**Background**

Road sprinkler trucks wash kerbs, settle dust, water verges and damp down small fires. The crew now climbs up to aim the jet by hand. We need an electric water cannon: a motorized monitor that is aimed from the cab and can change its jet to fog. We are a specialist maker selling through dealers, who fit it to trucks of many builders and look after it with ordinary hand tools. We expect to sell 1,000 a year.

**Goals**

- Pass 750 L/min at 0.8 MPa and throw a jet at least 30 m.
- Change from jet to fog within 3 s, under full pressure.
- Pan through at least 300 degrees, and tilt from 75 degrees below level to straight up.
- Move at 12 degrees a second or faster on both axes.
- Hold its aim against the jet with the power off, and let a person re-aim it by hand if the supply fails.
- Let a dealer change an aiming motor without opening the waterway.

**Constraints**

- Supply: 24 V from the truck, 200 W at most.
- Mounting: the riser is a 63.5 mm (2.5 inch) tube. Its 99 mm flange has a 65 mm spigot, 4 mm high, and six M5 screws and a 3.2 mm dowel hole on an 88 mm circle.
- Room: with the jet level, no higher than 500 mm above the riser flange, and within 350 mm of the riser's axis as it turns.
- The wired control stands beside the driver in a space of 250 x 140 x 180 mm, controls and cable entry included.
- Mass: 20 kg at most, with the control.
- Duty: aiming moves of up to half a minute, with pauses between them.
- Environment: the monitor lives outdoors in spray, mud and road salt. The control stays in the cab.

# The design

**What the water does to the machine**

1. **Loads.** At 0.8 MPa water leaves at √(2 × 0.8e6 / 1000) = 40 m/s. 750 L/min is 12.5 kg/s, so the jet pushes back with 12.5 × 40 = 500 N. Pressure also pushes each rotating joint apart, on its 65 mm seal, with 0.8 × π/4 × 65² = 2.7 kN. These two forces size nearly everything.

**Keeping the jet close to the pan axis**

2. **A gooseneck that folds back over the riser.** The simplest layout is one quarter bend, then the tilt joint, then the nozzle. With the joints used here the nozzle would stand 77.5 + 4 + 107.5 + 6 + 71 = 266 mm from the pan axis, and the jet would twist the pan with 133 N m. I add a half bend of 94 mm radius, which brings the tilt joint back over the riser and the nozzle to 111 mm: 56 N m. Moving the nozzle right onto the axis would push the gooseneck, and the conduit outside it, 111 mm further out, to about 407 mm. The limit is 350.

3. **Height.** The tilt axis lies 377 mm above the riser flange. With the nozzle straight down and its sleeve out, the tip still passes 59 mm above the pan motor's cover.

4. **The jet's line crosses the tilt axis.** The tilt drive then carries only weight and friction. About 5 kg at no more than 0.2 m is under 10 N m.

5. **Tube.** The gooseneck is 63.5 x 2 mm stainless 304. Bending is greatest at its outermost point, with the jet vertical: 500 N × 0.283 m = 141 N m, or 25 MPa on 5,760 mm³. A bend's flattening may raise this to 65 MPa; 304 yields near 200. Stress doesn't set the wall; 2 mm leaves metal for welding and polishing.

**One swivel, used twice**

6. **Worm drive.** A spur or planetary drive would run back under 56 N m and need a brake. A single-start worm with a 3.9 degree lead holds down to a mesh friction of tan 3.9° × cos 20° = 0.064. It drives a 57-tooth phosphor bronze wheel at 54 mm centres. The wheel is throated, so it touches the worm along a line.

7. **Torque and speed.** The 24 V gearmotor gives 5.4 N m at 128 rpm. At a poor mesh friction of 0.17 the efficiency is 27 percent, so the output is 5.4 × 57 × 0.27 = 83 N m. The pan needs 56, and about 61 with seal friction. Speed is 128 × 6 / 57 = 13.5 degrees a second. Tilt needs far less, but the same swivel, with only its stop ring and motor boot changed, halves the patterns and most of the dealers' spares.

8. **Bearings.** A hollow rotor turns in a 70 x 90 and a 65 x 85 stainless bearing, 65 mm apart. The jet loads the upper one with 500 × (377 − 26) / 65 = 2.7 kN sideways, and pressure adds 2.7 kN along the axis. The static equivalent is 0.6 × 2.7 + 0.5 × 2.7 = 3.0 kN, or about 3.5 kN with the worm's push on the wheel; bearings of this size carry about 10 kN, to be confirmed with the supplier. Along the axis such thin bearings are usually allowed a quarter of that, 2.5 kN. A jet aimed straight down brings 2.7 + 0.5 = 3.2, so the supplier must approve that or the upper one must be thicker. The worm's thrust is 90 / 0.043 = 2.1 kN at 90 N m, and 3.3 kN if low friction lets a stalled motor press on a stop with 140 N m. Thrust bearings of 21 and 15 kN take both.

9. **Cover screws.** Four M5 on a 118 mm circle hold housing to cover. The worst one carries 2 × 186 N m / (4 × 0.059 m) + 2.7 kN / 4 = 2.3 kN. An A2-70 screw yields at 6.4 kN; tightened to about 4, it keeps the joint closed.

10. **Water kept from the gears.** An O-ring seals the rotor in the cover. What passes it runs out through a drain hole before it reaches a second O-ring, so a worn seal shows itself as a drip.

11. **Stops without switches.** The conduit forbids endless panning. A lug on a hardened ring meets a lug cast in the housing, at the ends of 340 degrees of pan and 210 of tilt. The wheel drives the ring through a polyurethane cushion, so the motor's blow doesn't go through the key. The control limits the current and cuts the motor after half a second. The swivels have no switches to fail in the wet.

**Jet and fog**

12. **Fixed baffle, moving sleeve.** A moving baffle would carry 0.8 × π/4 × 40² = 1.0 kN of water force, the whole rating of the actuator. I fix the baffle and slide a sleeve outside the nozzle, which needs about 100 N (estimate). Drawn back, it clears the 45 degree sheet, which leaves as fog. Pushed out 28 mm, it gathers the sheet into a jet.

13. **Ring gap.** It is 3.7 mm wide, with 436 mm² at its inner end and 529 at its outer. The flow asks for 0.0125 m³/s / 40 m/s = 313 if the water fills the gap. It may break away at the throat's edge and fill only three quarters (estimate): 0.75 × 436 = 327, only 5 percent over, before any loss in the bends. A gap of 2.3 mm would have 277 and fall short even when full. The baffle's stem sets the gap and is easier to shorten than to lengthen. The flow test tells how much to turn off it, or to add if the flow falls short, so that the cannon passes 750 L/min and the jet pushes no harder than 500 N. Three vanes upstream straighten the water.

14. **Actuator beside the nozzle.** It hangs on an M6 bolt, 18.8 mm beyond the bracket's nut. At 250 N the bolt sees 250 × 18.8 / 10.65 = 440 MPa; A4-80 yields at 600. The actuator's full 1,000 N would bend it, so the control limits the current to hold the force near 250 N. That limit must be measured, as the bolt yields at 600 × 10.65 / 18.8 = 340 N. Each change of pattern also bends the thread by 100 × 18.8 / 10.65 = 177 MPa either way. Its fatigue must be worked out before release; the remedy is a thicker bolt or a bracket on both sides.

**Making 1,000 a year**

- Investment casting: housings, rotors and spider, whose shapes would waste most of a billet. Seats are machined afterwards, those that must align in one chucking.
- Turning: covers, flanges, nozzle body, sleeve, baffle, post and brass plugs.
- Worm: 420 steel, turned, hardened, journals ground. Wheel: turned and hobbed.
- Stop rings: laser cut, hardened, ground to thickness. Shims: laser cut. Bracket: laser cut and bent.
- Gooseneck and elbow: mandrel-bent tube, welded to socket flanges, then polished.
- Moulding: silicone motor boots, TPU cushions, ABS box and lid with draft.
- Bought: gearmotors, actuator, bearings, seals, circlips, screws, panel controls, plugs and conduit.

**Cables**

A 16 mm conduit makes an arc outside the gooseneck as slack for pan and a free loop as slack for tilt. Each motor has its own plug. In the box, one board reverses and limits all three drives.

**Assembly and service**

1. Weld and polish gooseneck and elbow; weld the post to the sleeve.
2. Press the upper bearing into the housing and pass the rotor through it.
3. From the inlet end add shim, stop ring, wheel with cushion, key and circlip, then the sealed cover.
4. Wind in the worm; fit its bearings, circlips and plug.
5. Bolt on the gearmotor and pull on its boot.
6. Join pan swivel, gooseneck, tilt swivel, elbow and nozzle; hang the actuator.
7. Wire and close the box, plug in, then test under pressure.

To change a motor, unplug its lead, cut one tie, pull off the boot, stretching its nipple over the lead's plug, and undo four screws.

**Check against the brief**

| Target | Verdict |
|---|---|
| 750 L/min at 0.8 MPa | Not shown yet: 0.75 × 436 mm² × 40 m/s = 785 L/min rests on an estimate, and 0.07 MPa lost in the waterway would use up the margin; a flow test must confirm it and set the stem's final length, longer than drawn if the flow falls short |
| Throw 30 m | To be tested |
| Jet to fog in 3 s | Met by calculation: 28 / 12 = 2.3 s; sleeve friction under pressure to be tested |
| Pan 300 degrees | 340 between stops; the conduit's slack at both ends to be tested |
| Tilt 75 down to straight up | 90 down to 120 up between stops; the conduit's slack to be tested |
| 12 degrees a second | Met: 13.5 at rated load |
| Holds aim unpowered | To be tested before release: fresh grease and vibration may bring friction near 0.064, and a jet that swings round can knock someone down. If the pan creeps under 56 N m on a shaking rig, its motor must get a spring-applied brake with a hand release, which makes motor and boot longer, draws some current and needs two more wires than the plugs now carry |
| Aim by hand | An 8 mm hexagon on each worm; effort to be tested |
| Motor change, waterway closed | Met: the gearmotor's screws and shaft lie outside the waterway |
| 24 V, 200 W | Met: one motor at a time, (5.3 + 0.7 + 0.1) A × 24 V = 146 W |
| Riser flange | Met: 65.1 mm recess, six M5 and a 3 mm dowel on 88 mm |
| 500 mm high, 350 mm radius | Met as drawn: about 450 and 300, both at the conduit; its shape as it turns to be tested |
| Control 250 x 140 x 180 | Met to the end of the cable gland: 225 x 120 x 158; beyond it the cable has 25 mm and needs about 4 × 7.8 = 31 to bend, so the gland must become an angled one, to be tried in the cab |
| 20 kg | Estimated at 17 to 19 kg; to be weighed |
| Half-minute moves | Full pan takes 25 s; motor heating to be tested |
| Spray, mud, salt | To be tested; 304 can pit in salt left to dry, and if it does, the outer pieces must be 316 |

Weak spots I accept: no position readout, since the driver watches the jet; about 3 degrees of overrun into the cushions; and a heavy solid steel nozzle. Three stay open: no brake, until the pan passes its hold test; the upper bearings, until the supplier approves their load along the axis; and cantilevered actuator bolts that rely on the current limit, until that is measured and their fatigue is cleared.

design.py (build123d, millimetres) builds the pieces and their assembly, and ends with product, the parts list, where each made piece names the folder of its shop programs. Its other words: bodies: what moves as one, the first standing still; joins: how the copies of a body hold; joints: a tree, each at 0 in the pose drawn; holds_by: the pair that keeps a setting, or hand, or load; stops: copies that meet at the end of a range; couples: gears, screws, belts and cables; cables: drawn only; order: each copy with the way it comes from, and how far; show: about six seconds of the product at work; stands: false if it is held, hung or bolted down; mounted: what a wall, door or bench holds; beside: lies by the product; flexes: a piece that bends as the hinge; part_of: the larger machine; in_place: wound, tied or threaded where it sits; yearly: how many are made in a year; spec: the ratings, loads, sizes and flows of such a product; drives: what moves each axis; tools: tool points with their payload. Part 1 of 3:

FILE: design.py
"""Electric water cannon for sprinkler trucks: 2.5 inch, 24 V, with pan, tilt and a jet-to-fog sleeve."""
from functools import cache
from math import acos, asin, atan, cos, degrees, pi, radians, sin, sqrt, tan

from build123d import *

UP = (Align.CENTER, Align.CENTER, Align.MIN)
DOWN = (Align.CENTER, Align.CENTER, Align.MAX)
CUT = Mode.SUBTRACT

# ---- Swivel, the same for pan and tilt: z runs with the water from the inlet face, the worm lies along x
DRUM_D, DRUM_TOP, DRUM_FILLET = 108, 107, 2
CAVITY_D, PILOT_D = 102, 103
RIM_D, RIM_T, RIM_PCD, RIM_SCREWS = 130, 5, 118, 4
EDGE_BREAK = 0.4  # on the housing's rim, top and motor pad
PIPE_PCD, PIPE_SCREWS, PIPE_START = 88, 6, 30
DOWEL_D, DOWEL_L, DOWEL_OUT, DOWEL_DRILL, DOWEL_PLAY = 3, 6, 2, 5, 0.2  # clocks each flange to the hidden stops
BARREL_R, BARREL_END, BARREL_FILLET, BARREL_EDGE, PAD_FILLET = 18, 53.5, 2.5, 1.5, 1.8
WORM_OFFSET, WORM_Z = 54, 62
PAD_X, PAD_T, PAD_TOP, PAD_R = -57, 5, 10, 4
NIPPLE_SEAT, NIPPLE_FACE_D, NIPPLE_WASHER_T, NIPPLE_STUB, LOCK_X = 17.7, 10.5, 1.5, 5.5, 48.5
CLIP_Y, CONDUIT_D, CONDUIT_X, CONDUIT_Y = 4, 16, -63, 17.5
UPPER_BEARING, UPPER_Z = (70, 90, 10), 86  # 6814
LOWER_BEARING, LOWER_Z = (65, 85, 10), 21  # 6813
MOTOR_BEARING, END_BEARING = (17, 30, 7), (10, 26, 8)  # 6903 and 6000, for the worm's radial load only
MOTOR_THRUST, END_THRUST, RACE_T = (17, 30, 9), (12, 26, 9), 2.8  # 51103 and 51101, static ratings 21 and 15 kN
MOTOR_SHIM_BORE, END_SHIM_BORE, WORM_SHIM_T = 22, 19, 0.5  # DIN 988: they pass the thrust to the outer rings, and are picked for 0.05 end play
LIP_D, LIP_TOP, RECESS_D, WORM_ROOM_D = 84, 99.5, 100.7, 28
LUG_R, LUG_Z, LUG_ANGLE = 46, 76, 10  # travel stop cast in the drum
ROTOR_TOP, ROTOR_HEAD_T, ROTOR_HEAD_D, ROTOR_BORE, ROTOR_NOSE = 107.5, 7.5, 100.3, 62.5, 4.5
NOSE_BORE, NOSE_BORE_END = 61, 80  # thicker under the grooves and the keyseat
SPIGOT_D, SPIGOT_L, SPIGOT_PLAY = 65.1, 4, 0.15
FACE_SEAL_ROOM, FACE_SEAL_DEPTH = 6.5, 1.95  # for a 2.5 cord
SEAL_BORE = 65.3  # stays clear of the rotor's land when the jet tilts the rotor in its bearings
WATER_GROOVE = (70.1, 7, 11)  # diameter, from, to
DRAIN_GROOVE, BACKUP_GROOVE = (81, 12.5, 15), (68.4, 16.5, 19.15)  # what passes the water seal runs out before a second seal
DRAIN_D, DRAIN_R, DRAIN_ANGLE, CHANNEL_W, CHANNEL_DEPTH, CHANNEL_END = 3, 39, 300, 3.175, 1.5, 52  # the tell-tale, low on the tilt swivel
DUST_GROOVE, GREASE_GROOVE = (97.3, 102.4, 105.05), (99.8, 5.6, 8.25)
KEY_W, KEY_H, KEY_L, KEY_FLOOR, KEYSEAT_END = 6, 4, 22, 33, 76.5  # DIN 6885-3
CIRCLIP_D, CIRCLIP_T, CIRCLIP_GROOVE_W = 67, 2.5, 2.65  # DIN 471 for a 70 shaft
STOP_T, STOP_D, STOP_R, SHIM_T, SHIM_D, RING_BORE = 7.5, 90, 50, 1.52, 76, 70.3  # ring and shim set the wheel's height and the circlip's room
STOP_PLATE = 7.94  # a stop ring's blank, before its faces are ground
NOTCH_D, STOP_FILLET, STOP_LUG_ANGLE = 82, 1, 25
DOGS = [(19, 33), *[(a, a + 10) for a in (65, 107, 149, 201, 243, 285, 327)]]  # angles from the keyway; unequal, so that a stop ring fits one way only
DOG_H, DOG_PLAY = 7.1, 0.15
LOBE_ANGLE, LOBE_D, LOBE_DRAFT = 13, 81.4, 1  # the stop cushion has a lobe on either side of each dog
HOOP_BORE, HOOP_D, HOOP_H = 78.8, 83, 3  # joins the lobes, and is stretched over the wheel's hub
WASHER_T = 1.2
# The jet's load turns with the rotor, so the main bearings (C3) are tight in their N7 seats and slide on g6 journals; the rotor floats in the lower one
SEAT_FIT, JOURNAL_PLAY, END_FLOAT = 0.03, 0.02, 0.2

# Worm set with a throated wheel: 57 to 1, self-locking down to a friction of 0.064
MODULE, TEETH, LEAD_ANGLE, PRESSURE_ANGLE, BACKLASH = 1.5, 57, 3.9, 20, 0.1
WHEEL_W, THROAT_W, WHEEL_HUB_D = 16, 12, 79
WHEEL_PITCH_D = MODULE * TEETH / cos(radians(LEAD_ANGLE))
WHEEL_D = WHEEL_PITCH_D + 3.5 * MODULE
WORM_PITCH_D = 2 * WORM_OFFSET - WHEEL_PITCH_D
WORM_D, WORM_ROOT_D = WORM_PITCH_D + 2 * MODULE, WORM_PITCH_D - 2.5 * MODULE
LEAD = pi * MODULE / cos(radians(LEAD_ANGLE))
WORM_GAP = LEAD / 2 - 2.5 * MODULE * tan(radians(PRESSURE_ANGLE)) + BACKLASH  # width at the root
THROAT_R = WORM_PITCH_D / 2 - MODULE
WORM_HALF, WORM_NECK_D, WORM_COLLAR_D, WORM_COLLAR_END = 15, 18.4, 25, -21
WORM_START, WORM_TIP, WORM_HEX, WORM_HEX_L, END_BEARING_X = -52.5, 61, 8, 6, 32
SOCKET_DEPTH, DRIVE_KEY, DRIVE_KEY_L, DRIVE_KEYWAY_L, DRIVE_KEYWAY_DEPTH = 30, 4, 25, 26.5, 1.8
CHIP_GROOVE = (14, WORM_START + DRIVE_KEYWAY_L - 0.5, WORM_START + DRIVE_KEYWAY_L + 2.5)  # the slotting tool runs out in it
BORE_CLIP_T, BORE_CLIP_GROOVE_W, DRIVE_CLIP_D, END_CLIP_D = 1.2, 1.3, 31.4, 27.2  # DIN 472 for 30 and 26: they take the worm's thrust
WHEEL_Z = WORM_Z - WHEEL_W / 2
SHIM_Z = UPPER_Z - SHIM_T
STOP_Z = SHIM_Z - STOP_T
END_CLIP_X = END_BEARING_X + END_BEARING[2]
PLUG_START, PLUG_END, PLUG_GROOVE_D = END_CLIP_X + 1.6, 54.5, 21
SHAFT_SEAL, PLUG_SEAL_GROOVE = (10, 18, 4), (23.7, PLUG_START + 1.1, PLUG_START + 3.1)
PAD_SEAL_D, PAD_SEAL_DEPTH = 33.8, 1.15  # for a 1.5 cord round the gearhead's boss

# Gearmotor of frame size 3GN: 70 square, four M5 on PCD 82, shaft 10 x 32 and 15 off centre
GEAR_SIDE, GEAR_L, GEAR_HOLES, GEAR_OFFSET, GEAR_BOSS_L, GEAR_SEAT = 70, 50, 58, 15, 3, 45
CAN_D, CAN_L, SHAFT_D, SHAFT_END, SHAFT_INSIDE = 60, 89, 10, PAD_X + 32, 20
MOTOR_Y = GEAR_OFFSET - WORM_OFFSET
BOOT_WALL, BOOT_PLAY, BOOT_R, BOOT_EDGE, BOOT_END_R, BOOT_DOME, BOOT_MOUTH = 2, 0.2, 6, 3.6, 5, 2, 62
LEAD_X, LEAD_D, LEAD_NOSE, LEAD_PLUG_D, LEAD_PLUG_L = -183, 5, 37, 9, 36
TIE_W, TIE_T, TIE_BITE, PAN_TIE_X, TILT_TIE_X = 7.6, 1.7, 0.5, -117, -81  # a tie is drawn tight into its boot

# ---- Waterway
NECK_D, ELBOW_D, TUBE_WALL = 63.5, 57.15, 2
FLANGE_D, FLANGE_T, OUTLET_FLANGE_D, OUTLET_FLANGE_T = 99, 4, 104, 6
COLLAR_H, SOCKET_PLAY = 3, 0.4
BASE_Z = 5 + WASHER_T
FOOT_Z = BASE_Z + ROTOR_TOP + FLANGE_T
FOOT_R, NECK_R, ELBOW_R, ELBOW_TAIL = 77.5, 94, 71, 5.5
TILT_Z = FOOT_Z + FOOT_R + 2 * NECK_R
TILT_X = FLANGE_T - FOOT_R  # the tilt swivel's inlet face
ELBOW_X = TILT_X + ROTOR_TOP + OUTLET_FLANGE_T
NOZZLE_X = ELBOW_X + ELBOW_R
PAN_TRAVEL, TILT_TRAVEL = 340, 210  # the tilt runs from straight down to 120 degrees up
TILT_POSE = 5

# ---- Nozzle: z runs with the water from its flange
NOZZLE_FLANGE_D, NOZZLE_FLANGE_T, NOZZLE_PCD, NOZZLE_SCREWS = 84, 4.5, 74, 4
NOZZLE_Z = -(ELBOW_R + ELBOW_TAIL + NOZZLE_FLANGE_T)
BODY_D, BODY_FLANGE_T = 65, 10
BODY_L, BODY_BORE, THROAT_D, MOUTH_D = 106, 57.4, 40, 48
# The sleeve rides clear of the body on two PTFE guide rings, both inside its bore over the whole stroke, with one seal between them
SLEEVE_PLAY, SLEEVE_SEAL, SLEEVE_GROOVE = 0.5, 75, (60.6, 3.15)
GUIDES, GUIDE_W, GUIDE_T = (65.5, 100), 4, 1.55
SPIDER_D, SPIDER_BORE, SPIDER_Z, SPIDER_L, SPIDER_HUB, VANES, VANE_T = 57, 53, 52, 20, 18, 3, 2.5
STEM_D, STEM_PLAY, STEM_RECESS = 14, 0.05, 2.5  # the spider's hub centres the baffle's stem, which keeps the ring gap even
SPIDER_GROOVE, SPIDER_CLIP_T = (60, SPIDER_Z - 2.4, SPIDER_Z - 0.25), 2  # DIN 472 for 57
BAFFLE_RISE, BAFFLE_END, BAFFLE_SEAT = 5.25, BODY_L + 7, BODY_L - 1  # the rise sets the ring gap; the stem is shortened to suit the flow test
SLEEVE_D, SLEEVE_STEP_D, SLEEVE_L, SLEEVE_STEP, SLEEVE_Z, POST_Z = 80, 75, 75, (14, 19), 39, 49
SLEEVE_FLARE = (74, 70)
POST_D, POST_FOOT_D, POST_SEAT, ROD_WASHER_T = 10, 12, 39.5, 1.6
STROKE, STROKE_OUT = 28, 4

# Actuator, type XTL: z runs along its rod from the rear eye, its motor lies toward -y
ACTUATOR_X, EYE_Z, EYE_W, ROD_D, PIN_HOLE = NOZZLE_X + 64, -32, 18, 19, 6.4
PIN_TO_PIN = EYE_Z - NOZZLE_Z + SLEEVE_Z + POST_Z
CASE_W, CASE_Z, CASE_END, ACT_MOTOR_Y, ACT_MOTOR_D, ACT_MOTOR_END = 40, 9, 31, -37, 38, 107
TUBE_END, TUBE_CAP, NUT_D, NUT_L = 109, 6, 24, 8
ENTRY_ANGLE, ENTRY_Z, ENTRY_BOSS, ENTRY_THREAD, ENTRY_PLUG_L = 215, 18, 1.5, (12, 6), 12
BRACKET_W, BRACKET_T, BRACKET_R, BRACKET_X, BRACKET_Z = 20, 3.42, 3.5, NOZZLE_X + 40, -17

BOX_L, BOX_W, BOX_H, LID_H, BOX_R, BOX_WALL, BOX_DRAFT, BOX_EDGE = 200, 120, 75, 15, 5, 2.5, 1, 1.5
BOX_AT, BOX_YAW, BOX_LEAN = (161.5, 39, 94.8), 6.5, 40
LID_SCREWS, LID_SEAT, CORNER_BOSS_D = (188, 108), 3.6, 10
BOX_FILLET = BOX_WALL / 2  # inside, where walls, floor and corner bosses meet
STICK_AT, FUSE_AT, GLAND_AT = (-54, 0), (-24, -36), (32, -44)
BUTTONS_AT, KNOBS_AT = [(16 + 31.5 * k, -36) for k in range(3)], [(30, 40), (68, 40)]
STICK_HOLE, BUTTON_HOLE, POT_HOLE, GLAND_HOLE, STICK_H = 22.3, 12.2, 7.2, 16.5, 71
BOARD_L, BOARD_W, BOARD_T, BOARD_X, BOARD_BOSS_H, BOARD_HOLE = 156, 90, 1.6, 8, 8, 3.2
BOARD_HOLES = [(x, y) for x in (-73, 0, 73) for y in (-40, 40)]
BOARD_Z = -BOX_H + BOX_WALL + BOARD_BOSS_H
VH, XH = 3.96, 2.5  # pitches of the board's keyed JST sockets
SOCKETS = {  # middle, pins, pitch
    "J1": ((-62.5, 37), 3, VH), "J6": ((-47, 37), 4, VH), "J7": ((-33.5, 38.5), 2, XH),  # supply, fuse and motors differ in their number of ways, so their plugs can't be swapped
    "J2": ((-22, 37), 2, VH), "J3": ((14, 37), 2, VH), "J4": ((50, 37), 2, VH),
    "J10": ((-62, -39), 3, XH), "J11": ((-48, -39), 3, XH), "J5": ((-16, -39), 5, XH), "J8": ((34, -39), 2, XH), "J9": ((46, -39), 2, XH)}
PLUG_AT, PLUG_SIZE = (-118, 66, 78), (22, 26, 18)


# ---------------------------------------------------------------- sketches
def chamfered(outline):
    """(radius, z) corners of a turned outline given as (diameter, z) or (diameter, z, chamfer)."""
    corners, points = [Vector(p[0] / 2, p[1]) for p in outline], []
    for k, (corner, given) in enumerate(zip(corners, outline)):
        neighbours = (corners[k - 1], corners[(k + 1) % len(corners)])
        points += [corner + (n - corner).normalized() * given[2] for n in neighbours] if len(given) > 2 else [corner]
    return [(p.X, p.Y) for p in points]


def turned(outside, inside=None):
    """Half section of a turned piece. Both outlines run toward +z; a solid piece has no inside."""
    inside = inside or [(0, outside[0][1]), (0, outside[-1][1])]
    with BuildSketch(Plane.XZ) as section:
        Polygon(*chamfered(outside + inside[::-1]), align=None)
    return section.sketch


def band(d0, d1, z0, z1):
    """Half section of a plain ring or groove."""
    return turned([(max(d0, d1), z0), (max(d0, d1), z1)], [(min(d0, d1), z0), (min(d0, d1), z1)])


def polar(r, angle):
    return r * cos(radians(angle)), r * sin(radians(angle))


def sector(r0, r1, a0, a1):
    with BuildSketch() as sketch:
        with BuildLine():
            outer = CenterArc((0, 0), r1, a0, a1 - a0)
            inner = CenterArc((0, 0), r0, a0, a1 - a0)
            Line(inner @ 0, outer @ 0)
            Line(inner @ 1, outer @ 1)
        make_face()
    return sketch.sketch


def drilled(d, thread, depth):
    """Half section of a blind hole from z = 0 down: threaded at d, then the tap drill and its point."""
    core = TAP_DRILL[d]
    return turned([(0.01, -depth - 0.18 * core), (core, -depth), (core, -thread), (d, -thread), (d, 0)])


TAP_DRILL = {4: 3.3, 5: 4.2, 6: 5, 8: 6.8}
CLEARANCE = {4: 4.5, 5: 5.5, 6: 6.6, 8: 9}


# ---------------------------------------------------------------- swivel
WORM_PLANE = Plane((0, -WORM_OFFSET, WORM_Z), x_dir=(0, 1, 0), z_dir=(1, 0, 0))
MOTOR_PLANE = Plane((0, MOTOR_Y, WORM_Z), x_dir=(0, 1, 0), z_dir=(1, 0, 0))
BARREL_PLANE = Plane((0, -WORM_OFFSET, WORM_Z), x_dir=(1, 0, 0), z_dir=(0, -1, 0))
PAD_ROWS = [WORM_Z + side * GEAR_HOLES / 2 for side in (-1, 1)]
MOTOR_HOLES = [(MOTOR_Y + side * GEAR_HOLES / 2, z) for side in (-1, 1) for z in PAD_ROWS]
CLIP_HOLES = [(CLIP_Y, z) for z in PAD_ROWS]
PAD_THREAD, PAD_DRILL = 6.5, 8.2
UPPER_TOP = UPPER_Z + UPPER_BEARING[2]
SEAT_Z = UPPER_Z + 1
MOTOR_BEARING_END = WORM_START + MOTOR_BEARING[2]
MOTOR_SHOULDER = MOTOR_BEARING_END + WORM_SHIM_T + MOTOR_THRUST[2]
END_SHOULDER = END_BEARING_X - WORM_SHIM_T - END_THRUST[2]


def pad_hole_is_blind(y, z):
    return z > SEAT_Z and y > MOTOR_Y


def housing_outside(stock=0):
    """Drum, rim, worm barrel and motor pad, solid; stock is added on the faces that are machined, and the cast chamfers run on through it."""
    with BuildPart() as body:
        with BuildSketch(WORM_PLANE.offset(PAD_X + PAD_T)):
            Circle(BARREL_R)
            Rectangle(WORM_OFFSET, 2 * BARREL_R, align=(Align.MIN, Align.CENTER))
        extrude(amount=BARREL_END - PAD_X - PAD_T)
        fillet(body.edges().group_by(Axis.X)[-1].sort_by(Axis.Y)[:-1], BARREL_EDGE)
        with BuildSketch(MOTOR_PLANE.offset(PAD_X - stock)):
            with Locations((-GEAR_SIDE / 2, 0)):
                RectangleRounded(PAD_TOP - MOTOR_Y + GEAR_SIDE / 2, GEAR_SIDE, PAD_R, align=(Align.MIN, Align.CENTER))
        extrude(amount=PAD_T + stock)
        chamfer(body.edges().group_by(Axis.X)[0], EDGE_BREAK + stock)
        pad_back = body.faces().filter_by(Axis.X).sort_by(Axis.X)[1]
        fillet(pad_back.inner_wires()[0].edges().sort_by(Axis.Y)[:-1], PAD_FILLET)
        with BuildSketch(Plane.XZ) as section:
            Polygon((0, RIM_T - stock), (RIM_D / 2 + stock, RIM_T - stock), (RIM_D / 2 + stock, 2 * RIM_T), (DRUM_D / 2, 2 * RIM_T),
                    (DRUM_D / 2, DRUM_TOP + stock), (0, DRUM_TOP + stock), align=None)
            fillet(section.vertices().sort_by_distance((DRUM_D / 2, 2 * RIM_T))[0], DRUM_FILLET)
            corners = [(RIM_D / 2, RIM_T), (RIM_D / 2, 2 * RIM_T), (DRUM_D / 2, DRUM_TOP)]
            chamfer([section.vertices().sort_by_distance(at)[0] for at in corners], EDGE_BREAK + stock)
        revolve(axis=Axis.Z)
        add(barrel_blend())
    return body.part


def barrel_blend():
    """The cast fillets where the barrel's web runs into the drum."""
    r, f = DRUM_D / 2, BARREL_FILLET
    low, high = WORM_Z - BARREL_R, WORM_Z + BARREL_R
    with BuildPart() as blend:
        with BuildSketch(Plane.XZ):
            with BuildLine():
                below = RadiusArc((r - 0.2, low - f), (r + f, low + 0.3), f + 1)
                above = RadiusArc((r + f, high - 0.3), (r - 0.2, high + f), f + 1)
                Line(below @ 1, above @ 0)
                Line(above @ 1, below @ 0)
            make_face()
        revolve(axis=Axis.Z)
        with Locations((PAD_X + PAD_T, 0, WORM_Z)):
            Box(BARREL_END - BARREL_EDGE - 0.5 - PAD_X - PAD_T, DRUM_D, DRUM_D, align=(Align.MIN, Align.MAX, Align.CENTER), mode=Mode.INTERSECT)
    return blend.part


def housing_bore(stock=0):
    """The bore from the inlet to the top, as (diameter, z)."""
    seat, lip, recess = (d - 2 * stock for d in (UPPER_BEARING[1] - SEAT_FIT, LIP_D, RECESS_D))
    pilot = [(CAVITY_D, 0)] if stock else [(PILOT_D + 1, RIM_T), (PILOT_D, RIM_T + 0.5), (PILOT_D, 2 * RIM_T), (CAVITY_D, 2 * RIM_T + 0.5)]
    lead_in = [(seat, SEAT_Z)] if stock else [(seat + 1, SEAT_Z), (seat, SEAT_Z + 0.5)]
    top = [(recess, DRUM_TOP + stock)] if stock else [(recess, DRUM_TOP - 1.2), (recess + 1, DRUM_TOP)]
    return [*pilot, (CAVITY_D, SEAT_Z - 3), (CAVITY_D - 6, SEAT_Z), *lead_in, (seat, UPPER_TOP - stock), (lip, UPPER_TOP - stock),
            (lip, LIP_TOP + stock), (recess, LIP_TOP + stock), *top]


def stop_lug():
    with BuildPart() as lug:
        extrude(Plane.XY.offset(LUG_Z) * sector(LUG_R, CAVITY_D / 2 + 1, 90 - LUG_ANGLE / 2, 90 + LUG_ANGLE / 2), SEAT_Z + 1 - LUG_Z)
    return lug.part


DRIVE_SEAT_END, END_SEAT_START = MOTOR_SHOULDER + 1, END_SHOULDER + 5
RACE_RELIEF = (MOTOR_THRUST[1] + 1, DRIVE_SEAT_END - 6, DRIVE_SEAT_END)  # the thrust bearing's shaft washer turns in it
WORM_GROOVES = [(DRIVE_CLIP_D, WORM_START - BORE_CLIP_GROOVE_W, WORM_START), (END_CLIP_D, END_CLIP_X, END_CLIP_X + BORE_CLIP_GROOVE_W)]
WORM_BORE = [(PAD_SEAL_D, PAD_X), (PAD_SEAL_D, PAD_X + PAD_SEAL_DEPTH), (MOTOR_BEARING[1], PAD_X + PAD_SEAL_DEPTH, 0.3), (MOTOR_BEARING[1], DRIVE_SEAT_END), (WORM_ROOM_D, DRIVE_SEAT_END),
             (WORM_ROOM_D, END_SEAT_START), (END_BEARING[1], END_SEAT_START), (END_BEARING[1], BARREL_END - 0.5), (END_BEARING[1] + 1, BARREL_END)]


@cache
def make_swivel_housing():
    with BuildPart() as housing:
        add(housing_outside())
        revolve(turned(housing_bore()), Axis.Z, mode=CUT)
        add(stop_lug())
        for section in (turned(WORM_BORE), *[band(WORM_D - 1, *groove) for groove in (*WORM_GROOVES, RACE_RELIEF)]):
            revolve(WORM_PLANE * section, Axis(WORM_PLANE.origin, (1, 0, 0)), mode=CUT)
        with Locations((0, 0, RIM_T)), PolarLocations(RIM_PCD / 2, RIM_SCREWS):
            Cylinder(5 / 2, RIM_T, align=UP, mode=CUT)
        for y, z in MOTOR_HOLES + CLIP_HOLES:
            mouth = Plane((PAD_X, y, z), z_dir=(-1, 0, 0))
            if pad_hole_is_blind(y, z):
                revolve(mouth * drilled(5, PAD_THREAD, PAD_DRILL), Axis(mouth.origin, mouth.z_dir), mode=CUT)
            else:
                with Locations(mouth):
                    Cylinder(5 / 2, PAD_DRILL, align=DOWN, mode=CUT)
        with Locations(BARREL_PLANE):
            Cylinder(6 / 2, BARREL_R, align=UP, mode=CUT)  # grease nipple
            with Locations((0, 0, NIPPLE_SEAT)):
                Cylinder(NIPPLE_FACE_D / 2, 1, align=UP, mode=CUT)
            with Locations((LOCK_X, 0)):
                Cylinder(5 / 2, BARREL_R + 1, align=UP, mode=CUT)  # the plug's lock screw
    return housing.part


LOWER_TOP = LOWER_Z + LOWER_BEARING[2]
FACE_SEAL_D = SPIGOT_D + FACE_SEAL_ROOM
COVER_THREAD, COVER_DRILL = 8.5, 10.2
COVER_OUT = [(RIM_D, 0, 0.5), (RIM_D, RIM_T, 0.3), (PILOT_D - 0.06, RIM_T), (PILOT_D - 0.06, 9.5, 0.5), (97, 9.5), (97, 12.5, 1), (90, 12.5), (90, LOWER_TOP, 0.5)]
COVER_IN = [(FACE_SEAL_D, 0, 0.3), (FACE_SEAL_D, FACE_SEAL_DEPTH), (SPIGOT_D, FACE_SEAL_DEPTH, 0.3), (SPIGOT_D, SPIGOT_L), (SEAL_BORE, ROTOR_NOSE), (SEAL_BORE, LOWER_Z - 2 * END_FLOAT, 0.5),
            (79, LOWER_Z - 2 * END_FLOAT), (79, LOWER_Z), (LOWER_BEARING[1] - SEAT_FIT, LOWER_Z), (LOWER_BEARING[1] - SEAT_FIT, LOWER_TOP, 0.5)]


DOWEL_AT = (PIPE_PCD / 2, 0)


def dowel_hole(mouth):
    with BuildPart() as hole:
        revolve(mouth * turned([(0.01, -DOWEL_DRILL - 0.18 * DOWEL_D), (DOWEL_D, -DOWEL_DRILL), (DOWEL_D, 0)]), Axis(mouth.origin, mouth.z_dir))
    return hole.part


@cache
def make_swivel_cover():
    with BuildPart() as cover:
        revolve(turned(COVER_OUT, COVER_IN), Axis.Z)
        for groove in (WATER_GROOVE, DRAIN_GROOVE, BACKUP_GROOVE):
            revolve(band(SPIGOT_D - 1, *groove), Axis.Z, mode=CUT)
        with Locations(polar(DRAIN_R, DRAIN_ANGLE)):
            Cylinder(DRAIN_D / 2, DRAIN_GROOVE[1], align=UP, mode=CUT)
        with BuildSketch():  # leads the drip out from under the flange
            with PolarLocations((DRAIN_R + CHANNEL_END) / 2, 1, DRAIN_ANGLE):
                SlotCenterToCenter(CHANNEL_END - DRAIN_R, CHANNEL_W)
        extrude(amount=CHANNEL_DEPTH, mode=CUT)
        add(dowel_hole(Plane(DOWEL_AT, z_dir=(0, 0, -1))), mode=CUT)
        revolve(band(PILOT_D + 1, *GREASE_GROOVE), Axis.Z, mode=CUT)
        with PolarLocations(RIM_PCD / 2, RIM_SCREWS):
            Cylinder(CLEARANCE[5] / 2, RIM_T, align=UP, mode=CUT)
        for k in range(PIPE_SCREWS):
            mouth = Plane(polar(PIPE_PCD / 2, PIPE_START + k * 360 / PIPE_SCREWS), z_dir=(0, 0, -1))
            revolve(mouth * drilled(5, COVER_THREAD, COVER_DRILL), Axis(mouth.origin, mouth.z_dir), mode=CUT)
    return cover.part


HEAD_Z = ROTOR_TOP - ROTOR_HEAD_T
WHEEL_SEAT_D = UPPER_BEARING[0] - 0.1
CIRCLIP_GROOVE = (CIRCLIP_D, WHEEL_Z - CIRCLIP_GROOVE_W, WHEEL_Z)
NOSE_D = LOWER_BEARING[0] - JOURNAL_PLAY  # one ground land for both seals and the lower bearing
ROTOR_OUT = [(NOSE_D - 1.4, ROTOR_NOSE), (NOSE_D, ROTOR_NOSE + 1.5), (NOSE_D, LOWER_TOP + END_FLOAT), (WHEEL_SEAT_D, LOWER_TOP + END_FLOAT, 0.5),
             (WHEEL_SEAT_D, UPPER_Z - 1), (UPPER_BEARING[0] - JOURNAL_PLAY, UPPER_Z - 0.5), (UPPER_BEARING[0] - JOURNAL_PLAY, UPPER_TOP),
             (SHIM_D, UPPER_TOP, 0.3), (SHIM_D, HEAD_Z), (ROTOR_HEAD_D, HEAD_Z, 0.5), (ROTOR_HEAD_D, ROTOR_TOP, 0.3)]
ROTOR_IN = [(NOSE_BORE, ROTOR_NOSE, 0.5), (NOSE_BORE, NOSE_BORE_END), (ROTOR_BORE, NOSE_BORE_END + 3), (ROTOR_BORE, ROTOR_TOP - SPIGOT_L - 0.5), (SPIGOT_D, ROTOR_TOP - SPIGOT_L - 0.5),
            (SPIGOT_D, ROTOR_TOP - FACE_SEAL_DEPTH, 0.3), (FACE_SEAL_D, ROTOR_TOP - FACE_SEAL_DEPTH), (FACE_SEAL_D, ROTOR_TOP, 0.3)]


@cache
def make_rotor():
    with BuildPart() as rotor:
        revolve(turned(ROTOR_OUT, ROTOR_IN), Axis.Z)
        revolve(band(ROTOR_HEAD_D + 1, *DUST_GROOVE), Axis.Z, mode=CUT)
        revolve(band(WHEEL_SEAT_D + 1, *CIRCLIP_GROOVE), Axis.Z, mode=CUT)
        with BuildSketch(Plane.XZ.offset(-KEY_FLOOR)):  # open toward the nose, so the key slides in last
            with Locations((0, (LOWER_TOP + KEYSEAT_END) / 2)):
                SlotCenterToCenter(KEYSEAT_END - LOWER_TOP, KEY_W, rotation=90)
        extrude(amount=-KEY_H, mode=CUT)
        with Locations((0, 0, HEAD_Z)), PolarLocations(PIPE_PCD / 2, PIPE_SCREWS, PIPE_START):
            Cylinder(5 / 2, ROTOR_HEAD_T, align=UP, mode=CUT)
        add(dowel_hole(Plane((*DOWEL_AT, ROTOR_TOP))), mode=CUT)
    return rotor.part


DOG_TOP = STOP_Z + DOG_H
WHEEL_OUT = [(WHEEL_D, WHEEL_Z), (WHEEL_D, WHEEL_Z + WHEEL_W), (WHEEL_HUB_D, WHEEL_Z + WHEEL_W), (WHEEL_HUB_D, DOG_TOP, 0.5)]
WHEEL_IN = [(UPPER_BEARING[0], WHEEL_Z, 0.3), (UPPER_BEARING[0], DOG_TOP, 0.5)]
KEYWAY_TOP = KEY_FLOOR + KEY_H + 0.2
DOG_GAPS = [(a[1], b[0] + 360 * (b[0] < a[1])) for a, b in zip(DOGS, DOGS[1:] + DOGS[:1])]


def worm_flank(h, side):
    """One flank of the thread in the plane h above the worm's axis, as a rack: its place on the pitch line, and its pressure angle."""
    r = WORM_PITCH_D / 2
    wrap = asin(h / r)
    slope = tan(radians(PRESSURE_ANGLE)) * cos(wrap) + side * tan(radians(LEAD_ANGLE)) * sin(wrap)
    return LEAD * wrap / (2 * pi) + side * (LEAD / 4 + BACKLASH / 2 - slope * r * (1 - cos(wrap))), atan(slope)


def wheel_root(h):
    return WORM_OFFSET - sqrt((WORM_PITCH_D / 2 + 1.25 * MODULE) ** 2 - h ** 2)


def gap_section(h):
    """The tooth gap on +x in that plane: the involutes which the thread's flanks roll out. Beside the throat it runs on at the lead angle."""
    within = max(-THROAT_W / 2, min(h, THROAT_W / 2))
    pitch_r, root_r, rim_r, run_on = WHEEL_PITCH_D / 2, wheel_root(within), WHEEL_D / 2 + 0.3, (h - within) * tan(radians(LEAD_ANGLE))
    involute = lambda angle: tan(angle) - angle
    with BuildSketch(Plane.XY.offset(WORM_Z + h)) as section:
        with BuildLine():
            flanks = []
            for side in (-1, 1):
                at, alpha = worm_flank(within, side)
                turn = lambda r: degrees((at + run_on) / pitch_r + side * (involute(acos(pitch_r * cos(alpha) / r)) - involute(alpha)))
                flanks.append(ThreePointArc(*[polar(r, turn(r)) for r in (root_r, (root_r + rim_r) / 2, rim_r)]))
            for end in (0, 1):
                Line(flanks[0] @ end, flanks[1] @ end)
        make_face()
    return section.sketch


@cache
def make_worm_wheel():
    """The throated teeth wrap 65 degrees of the worm and bear on it along a line: 400 MPa at 90 N m, after DIN 3996."""
    with BuildPart() as gap:
        loft([gap_section(k * THROAT_W / 6) for k in range(-3, 4)])
        for side in (-1, 1):
            loft([gap_section(side * w / 2) for w in (THROAT_W, WHEEL_W + 0.4)])
    with BuildPart() as wheel:
        revolve(turned(WHEEL_OUT, WHEEL_IN), Axis.Z)
        with Locations((0, 0, WORM_Z)):
            Torus(WORM_OFFSET, THROAT_R, mode=CUT)
        with PolarLocations(0, TEETH):
            add(gap.part, mode=CUT)
        for between in DOG_GAPS:
            extrude(Plane.XY.offset(STOP_Z) * sector(KEY_FLOOR, STOP_D / 2, *between), DOG_H, dir=(0, 0, 1), mode=CUT)
        with Locations((0, 0, WHEEL_Z)):
            Box(KEYWAY_TOP, KEY_W, STOP_Z - WHEEL_Z, align=(Align.MIN, Align.CENTER, Align.MIN), mode=CUT)
    return wheel.part


SEAL_LAND_END = PLUG_START + SHAFT_SEAL[2] + 1
JOURNALS = [(MOTOR_BEARING[0] + 0.01, WORM_START, MOTOR_SHOULDER), (END_THRUST[0] + 0.01, END_SHOULDER, END_SEAT_START), (END_BEARING[0] + 0.01, END_SEAT_START, SEAL_LAND_END)]
WORM_OUT = [(JOURNALS[0][0], WORM_START, 0.4), (JOURNALS[0][0], MOTOR_SHOULDER), (WORM_COLLAR_D, MOTOR_SHOULDER, 0.3), (WORM_COLLAR_D, WORM_COLLAR_END),
            (WORM_NECK_D, WORM_COLLAR_END), (WORM_NECK_D, -WORM_HALF), (WORM_D, -WORM_HALF, 2), (WORM_D, WORM_HALF, 2), (WORM_NECK_D, WORM_HALF), (WORM_NECK_D, END_SHOULDER, 0.3),
            (JOURNALS[1][0], END_SHOULDER), (JOURNALS[1][0], END_SEAT_START, 0.4), (JOURNALS[2][0], END_SEAT_START), (JOURNALS[2][0], SEAL_LAND_END),
            (END_BEARING[0] - 0.2, SEAL_LAND_END + 0.5), (END_BEARING[0] - 0.2, WORM_TIP, 0.5)]
CENTRE_D = 3  # centre hole in the worm's free end


@cache
def make_worm():
    rise = WORM_D / 2 + 0.5 - WORM_ROOT_D / 2
    flare = rise * tan(radians(PRESSURE_ANGLE))
    with BuildSketch(Plane.XZ) as gap:
        with Locations((WORM_ROOT_D / 2, 0)):
            Polygon((0, -WORM_GAP / 2), (rise, -WORM_GAP / 2 - flare), (rise, WORM_GAP / 2 + flare), (0, WORM_GAP / 2), align=None)
    turn = Solid.sweep(gap.sketch.face(), Wire(Edge.make_helix(LEAD, LEAD, WORM_PITCH_D / 2)), is_frenet=True)
    with BuildPart() as worm:
        revolve(turned(WORM_OUT), Axis.Z)
        for k in range(-4, 4):
            add(Pos(0, 0, k * LEAD) * turn, mode=CUT)
        bottom = WORM_START + SOCKET_DEPTH
        revolve(turned([(SHAFT_D + 0.8, WORM_START), (SHAFT_D, WORM_START + 0.4), (SHAFT_D, bottom), (0.01, bottom + 0.18 * SHAFT_D)]), Axis.Z, mode=CUT)
        revolve(band(SHAFT_D - 1, *CHIP_GROOVE), Axis.Z, mode=CUT)
        with Locations((0, 0, WORM_START)):
            Box(SHAFT_D / 2 + DRIVE_KEYWAY_DEPTH, DRIVE_KEY, DRIVE_KEYWAY_L, align=(Align.MIN, Align.CENTER, Align.MIN), mode=CUT)
        with BuildSketch(Plane.XY.offset(WORM_TIP)):  # hexagon for aiming by hand
            Circle(END_BEARING[0])
            RegularPolygon(WORM_HEX / 2, 6, major_radius=False, mode=CUT)
        extrude(amount=-WORM_HEX_L, mode=CUT)
        with Locations((0, 0, WORM_TIP)):
            Cone(0, CENTRE_D / 2, CENTRE_D / 2 / tan(radians(30)), align=DOWN, mode=CUT)
    return worm.part


PLUG_OUT = [(END_BEARING[1] - 0.04, PLUG_START, 0.3), (END_BEARING[1] - 0.04, PLUG_END, 0.4)]
SEAL_FLOOR = PLUG_START + SHAFT_SEAL[2]
PLUG_IN = [(SHAFT_SEAL[1], PLUG_START, 0.4), (SHAFT_SEAL[1], SEAL_FLOOR), (END_BEARING[0] + 0.2, SEAL_FLOOR), (END_BEARING[0] + 0.2, PLUG_END)]
PLUG_GROOVE = (PLUG_GROOVE_D, LOCK_X - 2.55, LOCK_X + 2.55)


@cache
def make_worm_plug():
    with BuildPart() as plug:
        revolve(turned(PLUG_OUT, PLUG_IN), Axis.Z)
        for groove in (PLUG_SEAL_GROOVE, PLUG_GROOVE):
            revolve(band(END_BEARING[1] + 1, *groove), Axis.Z, mode=CUT)
    return plug.part


def stop_ring(first, travel):
    """Its lugs meet the drum's lug with the rotor at the angle first, and again after the travel. The wheel's dogs drive it through the cushion, so no key takes the blow."""
    start = 90 + LUG_ANGLE / 2 - first
    end = 450 - LUG_ANGLE / 2 - first - travel
    lug = min(STOP_LUG_ANGLE, end - start)
    with BuildPart() as ring:
        with BuildSketch() as outline:
            Circle(STOP_D / 2)
            for angle in {start, end - lug}:
                add(sector(STOP_D / 2 - 1, STOP_R, angle, angle + lug))
            fillet([v for v in outline.vertices() if abs(Vector(v).length - STOP_D / 2) < 0.01 and abs(v.Y) > 0.01], STOP_FILLET)
            Circle(RING_BORE / 2, mode=CUT)
            for a, b in DOGS:
                add(sector(KEY_FLOOR, NOTCH_D / 2, 90 + a - LOBE_ANGLE, 90 + b + LOBE_ANGLE), mode=CUT)
            fillet([v for v in outline.vertices() if abs(Vector(v).length - NOTCH_D / 2) < 0.01], STOP_FILLET)
        extrude(amount=STOP_T)
    return ring.part


def make_pan_stop_ring():
    return stop_ring(-PAN_TRAVEL / 2, PAN_TRAVEL)


def make_tilt_stop_ring():
    return stop_ring(PIPE_START, TILT_TRAVEL)


def make_stop_cushion():
    """Polyurethane of 98 Shore A, like a jaw coupling's spider. At a stop it gives about 3 degrees, in which the motor runs down."""
    with BuildPart() as cushion:
        revolve(band(HOOP_BORE, HOOP_D, -HOOP_H, 0), Axis.Z)
        with BuildSketch() as lobes:
            for a, b in DOGS:
                for start in (a - LOBE_ANGLE, b):
                    add(sector(RING_BORE / 2, LOBE_D / 2, start + DOG_PLAY, start + LOBE_ANGLE - DOG_PLAY))
            fillet(lobes.vertices(), STOP_FILLET)
        extrude(amount=DOG_H, dir=(0, 0, 1), taper=LOBE_DRAFT)
    return cushion.part


def plain_ring(bore, outside, t):
    with BuildPart() as ring:
        revolve(band(bore, outside, 0, t), Axis.Z)
    return ring.part


def make_shim():
    return plain_ring(RING_BORE, SHIM_D, SHIM_T)


BOOT_SIDE, BOOT_D = GEAR_SIDE + 2 * (BOOT_PLAY + BOOT_WALL), CAN_D + 2 * (BOOT_PLAY + BOOT_WALL)
BOOT_FRONT = PAD_X + PAD_T + 1.5 + BOOT_WALL
BOOT_STEP = PAD_X - GEAR_L - BOOT_PLAY - BOOT_WALL
BOOT_END = PAD_X - GEAR_L - CAN_L - 1 - BOOT_WALL


def boot_body(inset):
    """Square over the gearhead and round over the motor; inset by the wall, it is the room inside."""
    with BuildPart() as body:
        with BuildSketch(Plane.XY.offset(BOOT_STEP + inset)):
            RectangleRounded(BOOT_SIDE - 2 * inset, BOOT_SIDE - 2 * inset, BOOT_R - inset)
        extrude(amount=BOOT_FRONT - BOOT_STEP - 2 * inset)
        fillet(body.edges().group_by(Axis.Z)[0] + body.edges().group_by(Axis.Z)[-1], BOOT_EDGE - inset)
        with BuildSketch(Plane.XZ) as section:
            r = BOOT_D / 2 - inset
            with BuildLine():
                crown = (0, BOOT_END - BOOT_DOME + inset)
                Polyline((r, BOOT_END + inset), (r, BOOT_STEP + inset - 2), (r + 1.3, BOOT_STEP + inset), (0, BOOT_STEP + inset), crown)
                TangentArc(crown, (r, BOOT_END + inset), tangent=(1, 0))
            make_face()
            fillet(section.vertices().sort_by_distance((r, BOOT_END))[0], BOOT_END_R - inset)
            fillet(section.vertices().sort_by_distance((r, BOOT_STEP + inset - 2))[0], 4 + inset)
        revolve(axis=Axis.Z)
    return body.part


def boot_mouth():
    """What the boot leaves open for the barrel, the pad's clip ears and the drum."""
    with BuildPart() as mouth:
        with BuildSketch(Plane.XY.offset(PAD_X + PAD_T - 1)):
            with Locations((BOOT_MOUTH / 2 - GEAR_OFFSET - BARREL_R - 0.5, 0)):
                Circle(BOOT_MOUTH / 2)
                Rectangle(BOOT_SIDE, BOOT_MOUTH, align=(Align.MIN, Align.CENTER))
        extrude(amount=10)
        with Locations((BOOT_SIDE / 2 - BOOT_R - 1, 0, PAD_X - 1.5)):
            Box(20, BOOT_SIDE + 2, 20, align=(Align.MIN, Align.CENTER, Align.MIN))
        with Locations((-MOTOR_Y, 0, 0)):
            Cylinder(DRUM_D / 2 + 0.5, BOOT_SIDE + 2, rotation=(90, 0, 0))
    return mouth.part


def lead_plane(angle):
    return Plane((0, 0, LEAD_X), z_dir=polar(1, angle))


def motor_boot(lead_angle):
    with BuildPart() as boot:
        add(boot_body(0))
        with Locations(lead_plane(lead_angle).offset(CAN_D / 2)):
            Cone(7, LEAD_D / 2 + 1.5, LEAD_NOSE - CAN_D / 2, align=UP)
        add(boot_body(BOOT_WALL), mode=CUT)
        add(boot_mouth(), mode=CUT)
        with Locations(lead_plane(lead_angle)):
            Cylinder(LEAD_D / 2 + 0.1, LEAD_NOSE, align=UP, mode=CUT)
    return boot.part


PAN_LEAD, TILT_LEAD = 270, 180  # each boot's lead nipple points at the ground


def make_pan_boot():
    return motor_boot(PAN_LEAD)


def make_tilt_boot():
    return motor_boot(TILT_LEAD)


# ---------------------------------------------------------------- waterway
def elbow(d, radius, tail=0):
    """A quarter bend that starts up z and turns toward -x."""
    with BuildPart() as tube:
        with BuildLine(Plane.XZ):
            bend = JernArc((0, 0), (0, 1), radius, 90)
            if tail:
                Line(bend @ 1, bend @ 1 + (bend % 1) * tail)
        with BuildSketch():
            Circle(d / 2)
            Circle(d / 2 - TUBE_WALL, mode=CUT)
        sweep()
    return tube.part


def make_foot_bend():
    return elbow(NECK_D, FOOT_R)


def make_neck_bend():
    return elbow(NECK_D, NECK_R)


def make_outlet_elbow():
    return elbow(ELBOW_D, ELBOW_R, ELBOW_TAIL)


def flange_outline(d, t, spigot, tube, bore):
    """A socket-weld flange: its joint face at z = 0, the spigot below, the collar for the tube above."""
    socket = tube + SOCKET_PLAY
    outside = [(spigot - SPIGOT_PLAY, -SPIGOT_L, 0.4), (spigot - SPIGOT_PLAY, 0), (d, 0, 0.3), (d, t, 0.5), (socket + 8, t), (socket + 2, t + COLLAR_H)]
    inside = [(bore, -SPIGOT_L), (bore, -SPIGOT_L + 1), (tube - 2 * TUBE_WALL, t), (socket, t), (socket, t + COLLAR_H, 0.3)]
    return outside, inside


NECK_FLANGE = flange_outline(FLANGE_D, FLANGE_T, SPIGOT_D, NECK_D, NECK_D - 2 * TUBE_WALL)
OUTLET_FLANGE = flange_outline(OUTLET_FLANGE_D, OUTLET_FLANGE_T, SPIGOT_D, ELBOW_D, NOSE_BORE)
NOZZLE_FLANGE = flange_outline(NOZZLE_FLANGE_D, NOZZLE_FLANGE_T, BODY_BORE, ELBOW_D, ELBOW_D - 2 * TUBE_WALL)
PIPE_HOLES = [polar(PIPE_PCD / 2, PIPE_START + k * 360 / PIPE_SCREWS) for k in range(PIPE_SCREWS)]
RIM_HOLES = [polar(RIM_PCD / 2, k * 360 / RIM_SCREWS) for k in range(RIM_SCREWS)]
NOZZLE_HOLES = [polar(NOZZLE_PCD / 2, (k + 0.5) * 360 / NOZZLE_SCREWS) for k in range(NOZZLE_SCREWS)]


def pipe_flange(outline, holes, screw, dowel=True):
    with BuildPart() as flange:
        revolve(turned(*outline), Axis.Z)
        with Locations(*holes):
            Hole(CLEARANCE[screw] / 2)
        if dowel:
            with Locations(DOWEL_AT):
                Cylinder((DOWEL_D + DOWEL_PLAY) / 2, DOWEL_OUT + 0.5, align=UP, mode=CUT)
    return flange.part


def make_neck_flange():
    return pipe_flange(NECK_FLANGE, PIPE_HOLES, 5)


def make_outlet_flange():
    return pipe_flange(OUTLET_FLANGE, PIPE_HOLES, 5)


def make_nozzle_flange():
    return pipe_flange(NOZZLE_FLANGE, NOZZLE_HOLES, 4, dowel=False)


def elbow_back(y):
    """Where the bracket's underside meets the back of the elbow, measured from the bracket's outer face."""
    reach = ELBOW_R + sqrt((ELBOW_D / 2) ** 2 - y ** 2)
    return ELBOW_X + sqrt(reach ** 2 - (ELBOW_R + BRACKET_Z - BRACKET_T) ** 2) - BRACKET_X + 0.05


BRACKET_H = BRACKET_Z + ELBOW_R + ELBOW_TAIL


def make_actuator_bracket():
    """Origin at the outer corner of the bend."""
    with BuildPart() as bracket:
        with BuildSketch(Plane.XZ) as section:
            tip, t = elbow_back(BRACKET_W / 2), BRACKET_T
            Polygon((0, 0), (tip, 0), (tip, -t), (-t, -t), (-t, -BRACKET_H), (0, -BRACKET_H), align=None)
            fillet(section.vertices().sort_by_distance((0, 0))[0], BRACKET_R + t)
            fillet(section.vertices().sort_by_distance((-t, -t))[0], BRACKET_R)
        extrude(amount=BRACKET_W / 2, both=True)
        with BuildSketch():  # saddle for the elbow
            with BuildLine():
                saddle = ThreePointArc(*[(elbow_back(y), y) for y in (-BRACKET_W / 2, 0, BRACKET_W / 2)])
                Line(saddle @ 1, saddle @ 0)
            make_face()
        extrude(amount=BRACKET_T, dir=(0, 0, -1), mode=CUT)
        with Locations(Plane.YZ), Locations((0, EYE_Z - BRACKET_Z)):
            Cylinder(CLEARANCE[6] / 2, BRACKET_T, align=DOWN, mode=CUT)
    return bracket.part


# ---------------------------------------------------------------- nozzle
SPIDER_END = SPIDER_Z + SPIDER_L
MOUTH_Z = BODY_L - (MOUTH_D - THROAT_D) / 2
BODY_OUT = [(NOZZLE_FLANGE_D, 0, 0.3), (NOZZLE_FLANGE_D, BODY_FLANGE_T, 0.5), (BODY_D - SLEEVE_PLAY, BODY_FLANGE_T), (BODY_D - SLEEVE_PLAY, BODY_L, 0.8)]
BODY_IN = [(BODY_BORE + FACE_SEAL_ROOM - 0.4, 0, 0.3), (BODY_BORE + FACE_SEAL_ROOM - 0.4, FACE_SEAL_DEPTH), (BODY_BORE, FACE_SEAL_DEPTH, 0.3), (BODY_BORE, SPIDER_END - 11), (SPIDER_D, SPIDER_END - 10),
           (SPIDER_D, SPIDER_END), (SPIDER_BORE, SPIDER_END), (SPIDER_BORE, MOUTH_Z - 14), (THROAT_D, MOUTH_Z - 3), (THROAT_D, MOUTH_Z), (MOUTH_D, BODY_L)]
SEAL_GROOVE = (SLEEVE_GROOVE[0], SLEEVE_SEAL - SLEEVE_GROOVE[1] / 2, SLEEVE_SEAL + SLEEVE_GROOVE[1] / 2)
GUIDE_GROOVES = [(BODY_D - 2 * GUIDE_T, z, z + GUIDE_W) for z in GUIDES]


def make_nozzle_body():
    with BuildPart() as body:
        revolve(turned(BODY_OUT, BODY_IN), Axis.Z)
        for groove in (SEAL_GROOVE, *GUIDE_GROOVES):
            revolve(band(BODY_D + 1, *groove), Axis.Z, mode=CUT)
        revolve(band(SPIDER_BORE, *SPIDER_GROOVE), Axis.Z, mode=CUT)
        with Locations(*NOZZLE_HOLES):
            Cylinder(4 / 2, BODY_FLANGE_T, align=UP, mode=CUT)
    return body.part


SPIDER_OUT = [(SPIDER_D - 0.6, SPIDER_Z), (SPIDER_D - 0.6, SPIDER_END - 9), (SPIDER_D + 0.05, SPIDER_END - 9), (SPIDER_D + 0.05, SPIDER_END, 0.5)]
STEM_Z = SPIDER_END - STEM_RECESS
HUB_RECESS = [(STEM_D, STEM_Z), (STEM_D, SPIDER_END - 0.5), (STEM_D + 1, SPIDER_END)]


def spider_body(outside):
    """Ring, hub and the vanes that straighten the flow."""
    start, end = outside[0][1], outside[-1][1]
    with BuildSketch(Plane.XY.offset(start)) as windows:
        Circle(SPIDER_BORE / 2)
        Circle(SPIDER_HUB / 2, mode=CUT)
        with PolarLocations(0, VANES):
            Rectangle(SPIDER_BORE, VANE_T, align=(Align.MIN, Align.CENTER), mode=CUT)
        fillet(windows.vertices(), 1.5)
    with BuildPart() as spider:
        revolve(turned(outside), Axis.Z)
        extrude(windows.sketch, end - start, dir=(0, 0, 1), mode=CUT)
    return spider.part

def make_spider():
    with BuildPart() as spider:
        add(spider_body(SPIDER_OUT))
        with Locations((0, 0, SPIDER_Z)):
            Cylinder(8 / 2, SPIDER_L, align=UP, mode=CUT)
        revolve(turned(HUB_RECESS), Axis.Z, mode=CUT)
    return spider.part


BAFFLE_RIM = BODY_L + BAFFLE_RISE
BAFFLE_OUT = [(STEM_D - STEM_PLAY, STEM_Z, 0.3), (STEM_D - STEM_PLAY, BAFFLE_RIM - (MOUTH_D - STEM_D + STEM_PLAY) / 2), (MOUTH_D, BAFFLE_RIM), (MOUTH_D, BAFFLE_END, 0.5)]
BAFFLE_IN = [(CLEARANCE[8], STEM_Z), (CLEARANCE[8], BAFFLE_SEAT), (MOUTH_D / 2, BAFFLE_SEAT), (MOUTH_D - 8, BAFFLE_END)]


def make_baffle():
    with BuildPart() as baffle:
        revolve(turned(BAFFLE_OUT, BAFFLE_IN), Axis.Z)
    return baffle.part


SLEEVE_OUT = [(SLEEVE_STEP_D, 0, 0.5), (SLEEVE_STEP_D, SLEEVE_STEP[0]), (SLEEVE_D, SLEEVE_STEP[1]), (SLEEVE_D, SLEEVE_L, 0.5)]
SLEEVE_IN = [(BODY_D + 1.6, 0), (BODY_D, 1.5), (BODY_D, SLEEVE_FLARE[1]), (SLEEVE_FLARE[0], SLEEVE_L)]


def make_sleeve():
    with BuildPart() as sleeve:
        revolve(turned(SLEEVE_OUT, SLEEVE_IN), Axis.Z)
        with Locations(Plane.YZ), Locations((0, POST_Z, POST_SEAT)):  # the spot face locates the post for welding
            Cylinder(POST_FOOT_D / 2 + 0.1, 1, align=UP, mode=CUT)
    return sleeve.part


POST_L = ACTUATOR_X - NOZZLE_X - POST_SEAT - ROD_D / 2
POST_OUT, POST_IN = [(POST_FOOT_D, 0), (POST_FOOT_D, 0.8), (POST_D, 2), (POST_D, POST_L, 0.3)], [(6, 0), (6, POST_L)]


def make_sleeve_post():
    with BuildPart() as post:
        revolve(turned(POST_OUT, POST_IN), Axis.Z)
    return post.part


# ---------------------------------------------------------------- control box
SLOPE = tan(radians(BOX_DRAFT))
LID_HOLES = [(sx * LID_SCREWS[0] / 2, sy * LID_SCREWS[1] / 2) for sx in (-1, 1) for sy in (-1, 1)]
BOARD_BOSSES = [(x + BOARD_X, y) for x, y in BOARD_HOLES]
PANEL_HOLES = [(STICK_AT, STICK_HOLE), (FUSE_AT, BUTTON_HOLE), *[(at, BUTTON_HOLE) for at in BUTTONS_AT], *[(at, POT_HOLE) for at in KNOBS_AT]]
GLAND_PLANE = Plane((-BOX_L / 2 + (-LID_H - GLAND_AT[1]) * SLOPE, *GLAND_AT), x_dir=(0, 1, 0), z_dir=(-1, 0, -SLOPE))
TONGUE_W, TONGUE_H, TONGUE_PLAY, INSERT_D, INSERT_HOLE, BOSS_HOLE, BOSS_HOLE_SINK = 1.2, 2, 0.2, 5, 11, 2.3, 0.7


def box_form(end, inset=0):
    """The drafted form from the seam to z = end; on the outside its far edge is rounded."""
    with BuildPart() as form:
        with BuildSketch(Plane.XY.offset(-LID_H)):
            RectangleRounded(BOX_L - 2 * inset, BOX_W - 2 * inset, BOX_R - inset / 2)
        extrude(amount=end + LID_H, taper=BOX_DRAFT)
        if not inset:
            fillet(form.edges().group_by(Axis.Z)[-1 if end > -LID_H else 0], BOX_EDGE)
    return form.part


def box_room(end):
    """The room inside box or lid, less the corner bosses, with its corners rounded."""
    height = abs(end + LID_H)
    with BuildPart() as room:
        add(box_form(end, BOX_WALL))
        with BuildSketch(Plane.XY.offset(-LID_H)):
            for x, y in LID_HOLES:
                with Locations((x + 5 * x / abs(x), y + 5 * y / abs(y))):
                    RectangleRounded(CORNER_BOSS_D + 10, CORNER_BOSS_D + 10, CORNER_BOSS_D / 2)
        extrude(amount=height if end > -LID_H else -height, taper=-BOX_DRAFT / 2, mode=CUT)
        upright = room.edges().filter_by(lambda e: abs((e % 0.5).Z) > 0.9)
        on_walls = upright.filter_by(lambda e: min(BOX_L / 2 - abs(e.center().X), BOX_W / 2 - abs(e.center().Y)) < 2 * BOX_WALL)
        fillet(on_walls + room.faces().sort_by(Axis.Z)[-1 if end > -LID_H else 0].edges(), BOX_FILLET)
    return room.part


def tongue(play):
    """Ribs on the box's rim that locate the lid; with play, the lid's recesses for them."""
    with BuildPart() as ribs:
        with BuildSketch(Plane.XY.offset(-LID_H)):
            across = TONGUE_W + 2 * play
            with GridLocations(0, BOX_W - 2 * BOX_WALL + TONGUE_W, 1, 2):
                Rectangle(LID_SCREWS[0] - 20 + 2 * play, across)
            with GridLocations(BOX_L - 2 * BOX_WALL + TONGUE_W, 0, 2, 1):
                Rectangle(across, LID_SCREWS[1] - 20 + 2 * play)
        extrude(amount=TONGUE_H + play)
    return ribs.part


def box_moulding():
    floor = -BOX_H + BOX_WALL
    with BuildPart() as box:
        add(box_form(-BOX_H))
        add(box_room(floor), mode=CUT)
        add(tongue(0))
        with Locations((0, 0, -LID_H)), Locations(*LID_HOLES):
            Cylinder(INSERT_D / 2, INSERT_HOLE, align=DOWN, mode=CUT)
        with Locations((0, 0, -BOX_H)), Locations(*[(x - x / abs(x) * 0.6, y - y / abs(y) * 0.6) for x, y in LID_HOLES]):  # the bosses are cored out
            Cone(3, 2.5, BOX_H - LID_H - INSERT_HOLE - BOX_WALL, align=UP, mode=CUT)
        with Locations((0, 0, floor)), Locations(*BOARD_BOSSES):
            Cone(3.2, 3, BOARD_BOSS_H, align=UP)
            with Locations((0, 0, -BOSS_HOLE_SINK)):
                Cylinder(BOSS_HOLE / 2, BOARD_BOSS_H + BOSS_HOLE_SINK, align=UP, mode=CUT)
    return box.part


def make_box():
    with BuildPart() as box:
        add(box_moulding())
        with Locations(GLAND_PLANE):
            Cylinder(GLAND_HOLE / 2, 3 * BOX_WALL, mode=CUT)
    return box.part


def make_lid():
    with BuildPart() as lid:
        add(box_form(0))
        add(box_room(-BOX_WALL), mode=CUT)
        add(tongue(TONGUE_PLAY), mode=CUT)
        with Locations(*LID_HOLES):
            Cone(CLEARANCE[4] / 2 + 0.15, CLEARANCE[4] / 2, LID_H, align=DOWN, mode=CUT)
            Cone(4.15, 4.25, LID_SEAT, align=DOWN, mode=CUT)
        for at, d in PANEL_HOLES:
            with Locations(at):
                Cylinder(d / 2, BOX_WALL, align=DOWN, mode=CUT)
    return lid.part


def make_control_board():
    with BuildPart() as board:
        with BuildSketch():
            Rectangle(BOARD_L, BOARD_W)
            with Locations(*BOARD_HOLES):
                Circle(BOARD_HOLE / 2, mode=CUT)
        extrude(amount=BOARD_T)
    return board.part


def socket_pins(name):
    """Where the wires go in; a power socket uses only its two outer ways."""
    (x, y), count, pitch = SOCKETS[name]
    return [(x + (k - (count - 1) / 2) * pitch, y) for k in ((0, count - 1) if pitch == VH else range(count))]


# ---------------------------------------------------------------- bought parts
def cap_screw(d, length, low=False):
    head, key = {4: (7, 3), 5: (8.5, 4), 8: (13, 6)}[d]
    high, key = (0.7 * d, key - 1) if low else (d, key)
    with BuildPart() as screw:
        revolve(turned([(d, -length, 0.12 * d), (d, 0), (head, 0), (head, high, 0.09 * d)]), Axis.Z)
        with BuildSketch(Plane.XY.offset(high)):
            RegularPolygon(key / 2, 6, major_radius=False)
        extrude(amount=-0.55 * high, mode=CUT)
    return screw.part


def hexagon(flats, height, bore=0):
    """A nut or bolt head on z = 0, its corners chamfered."""
    with BuildPart() as nut:
        with BuildSketch():
            RegularPolygon(flats / 2, 6, major_radius=False)
            if bore:
                Circle(bore / 2, mode=CUT)
        extrude(amount=height)
        edge = min(0.06 * flats, height / 4)
        revolve(turned([(0.98 * flats, 0), (1.16 * flats, edge), (1.16 * flats, height - edge), (0.98 * flats, height)]), Axis.Z, mode=Mode.INTERSECT)
    return nut.part


def hex_bolt(length):
    with BuildPart() as bolt:
        add(hexagon(10, 4))
        revolve(turned([(6, -length, 0.6), (6, 0)]), Axis.Z)
    return bolt.part
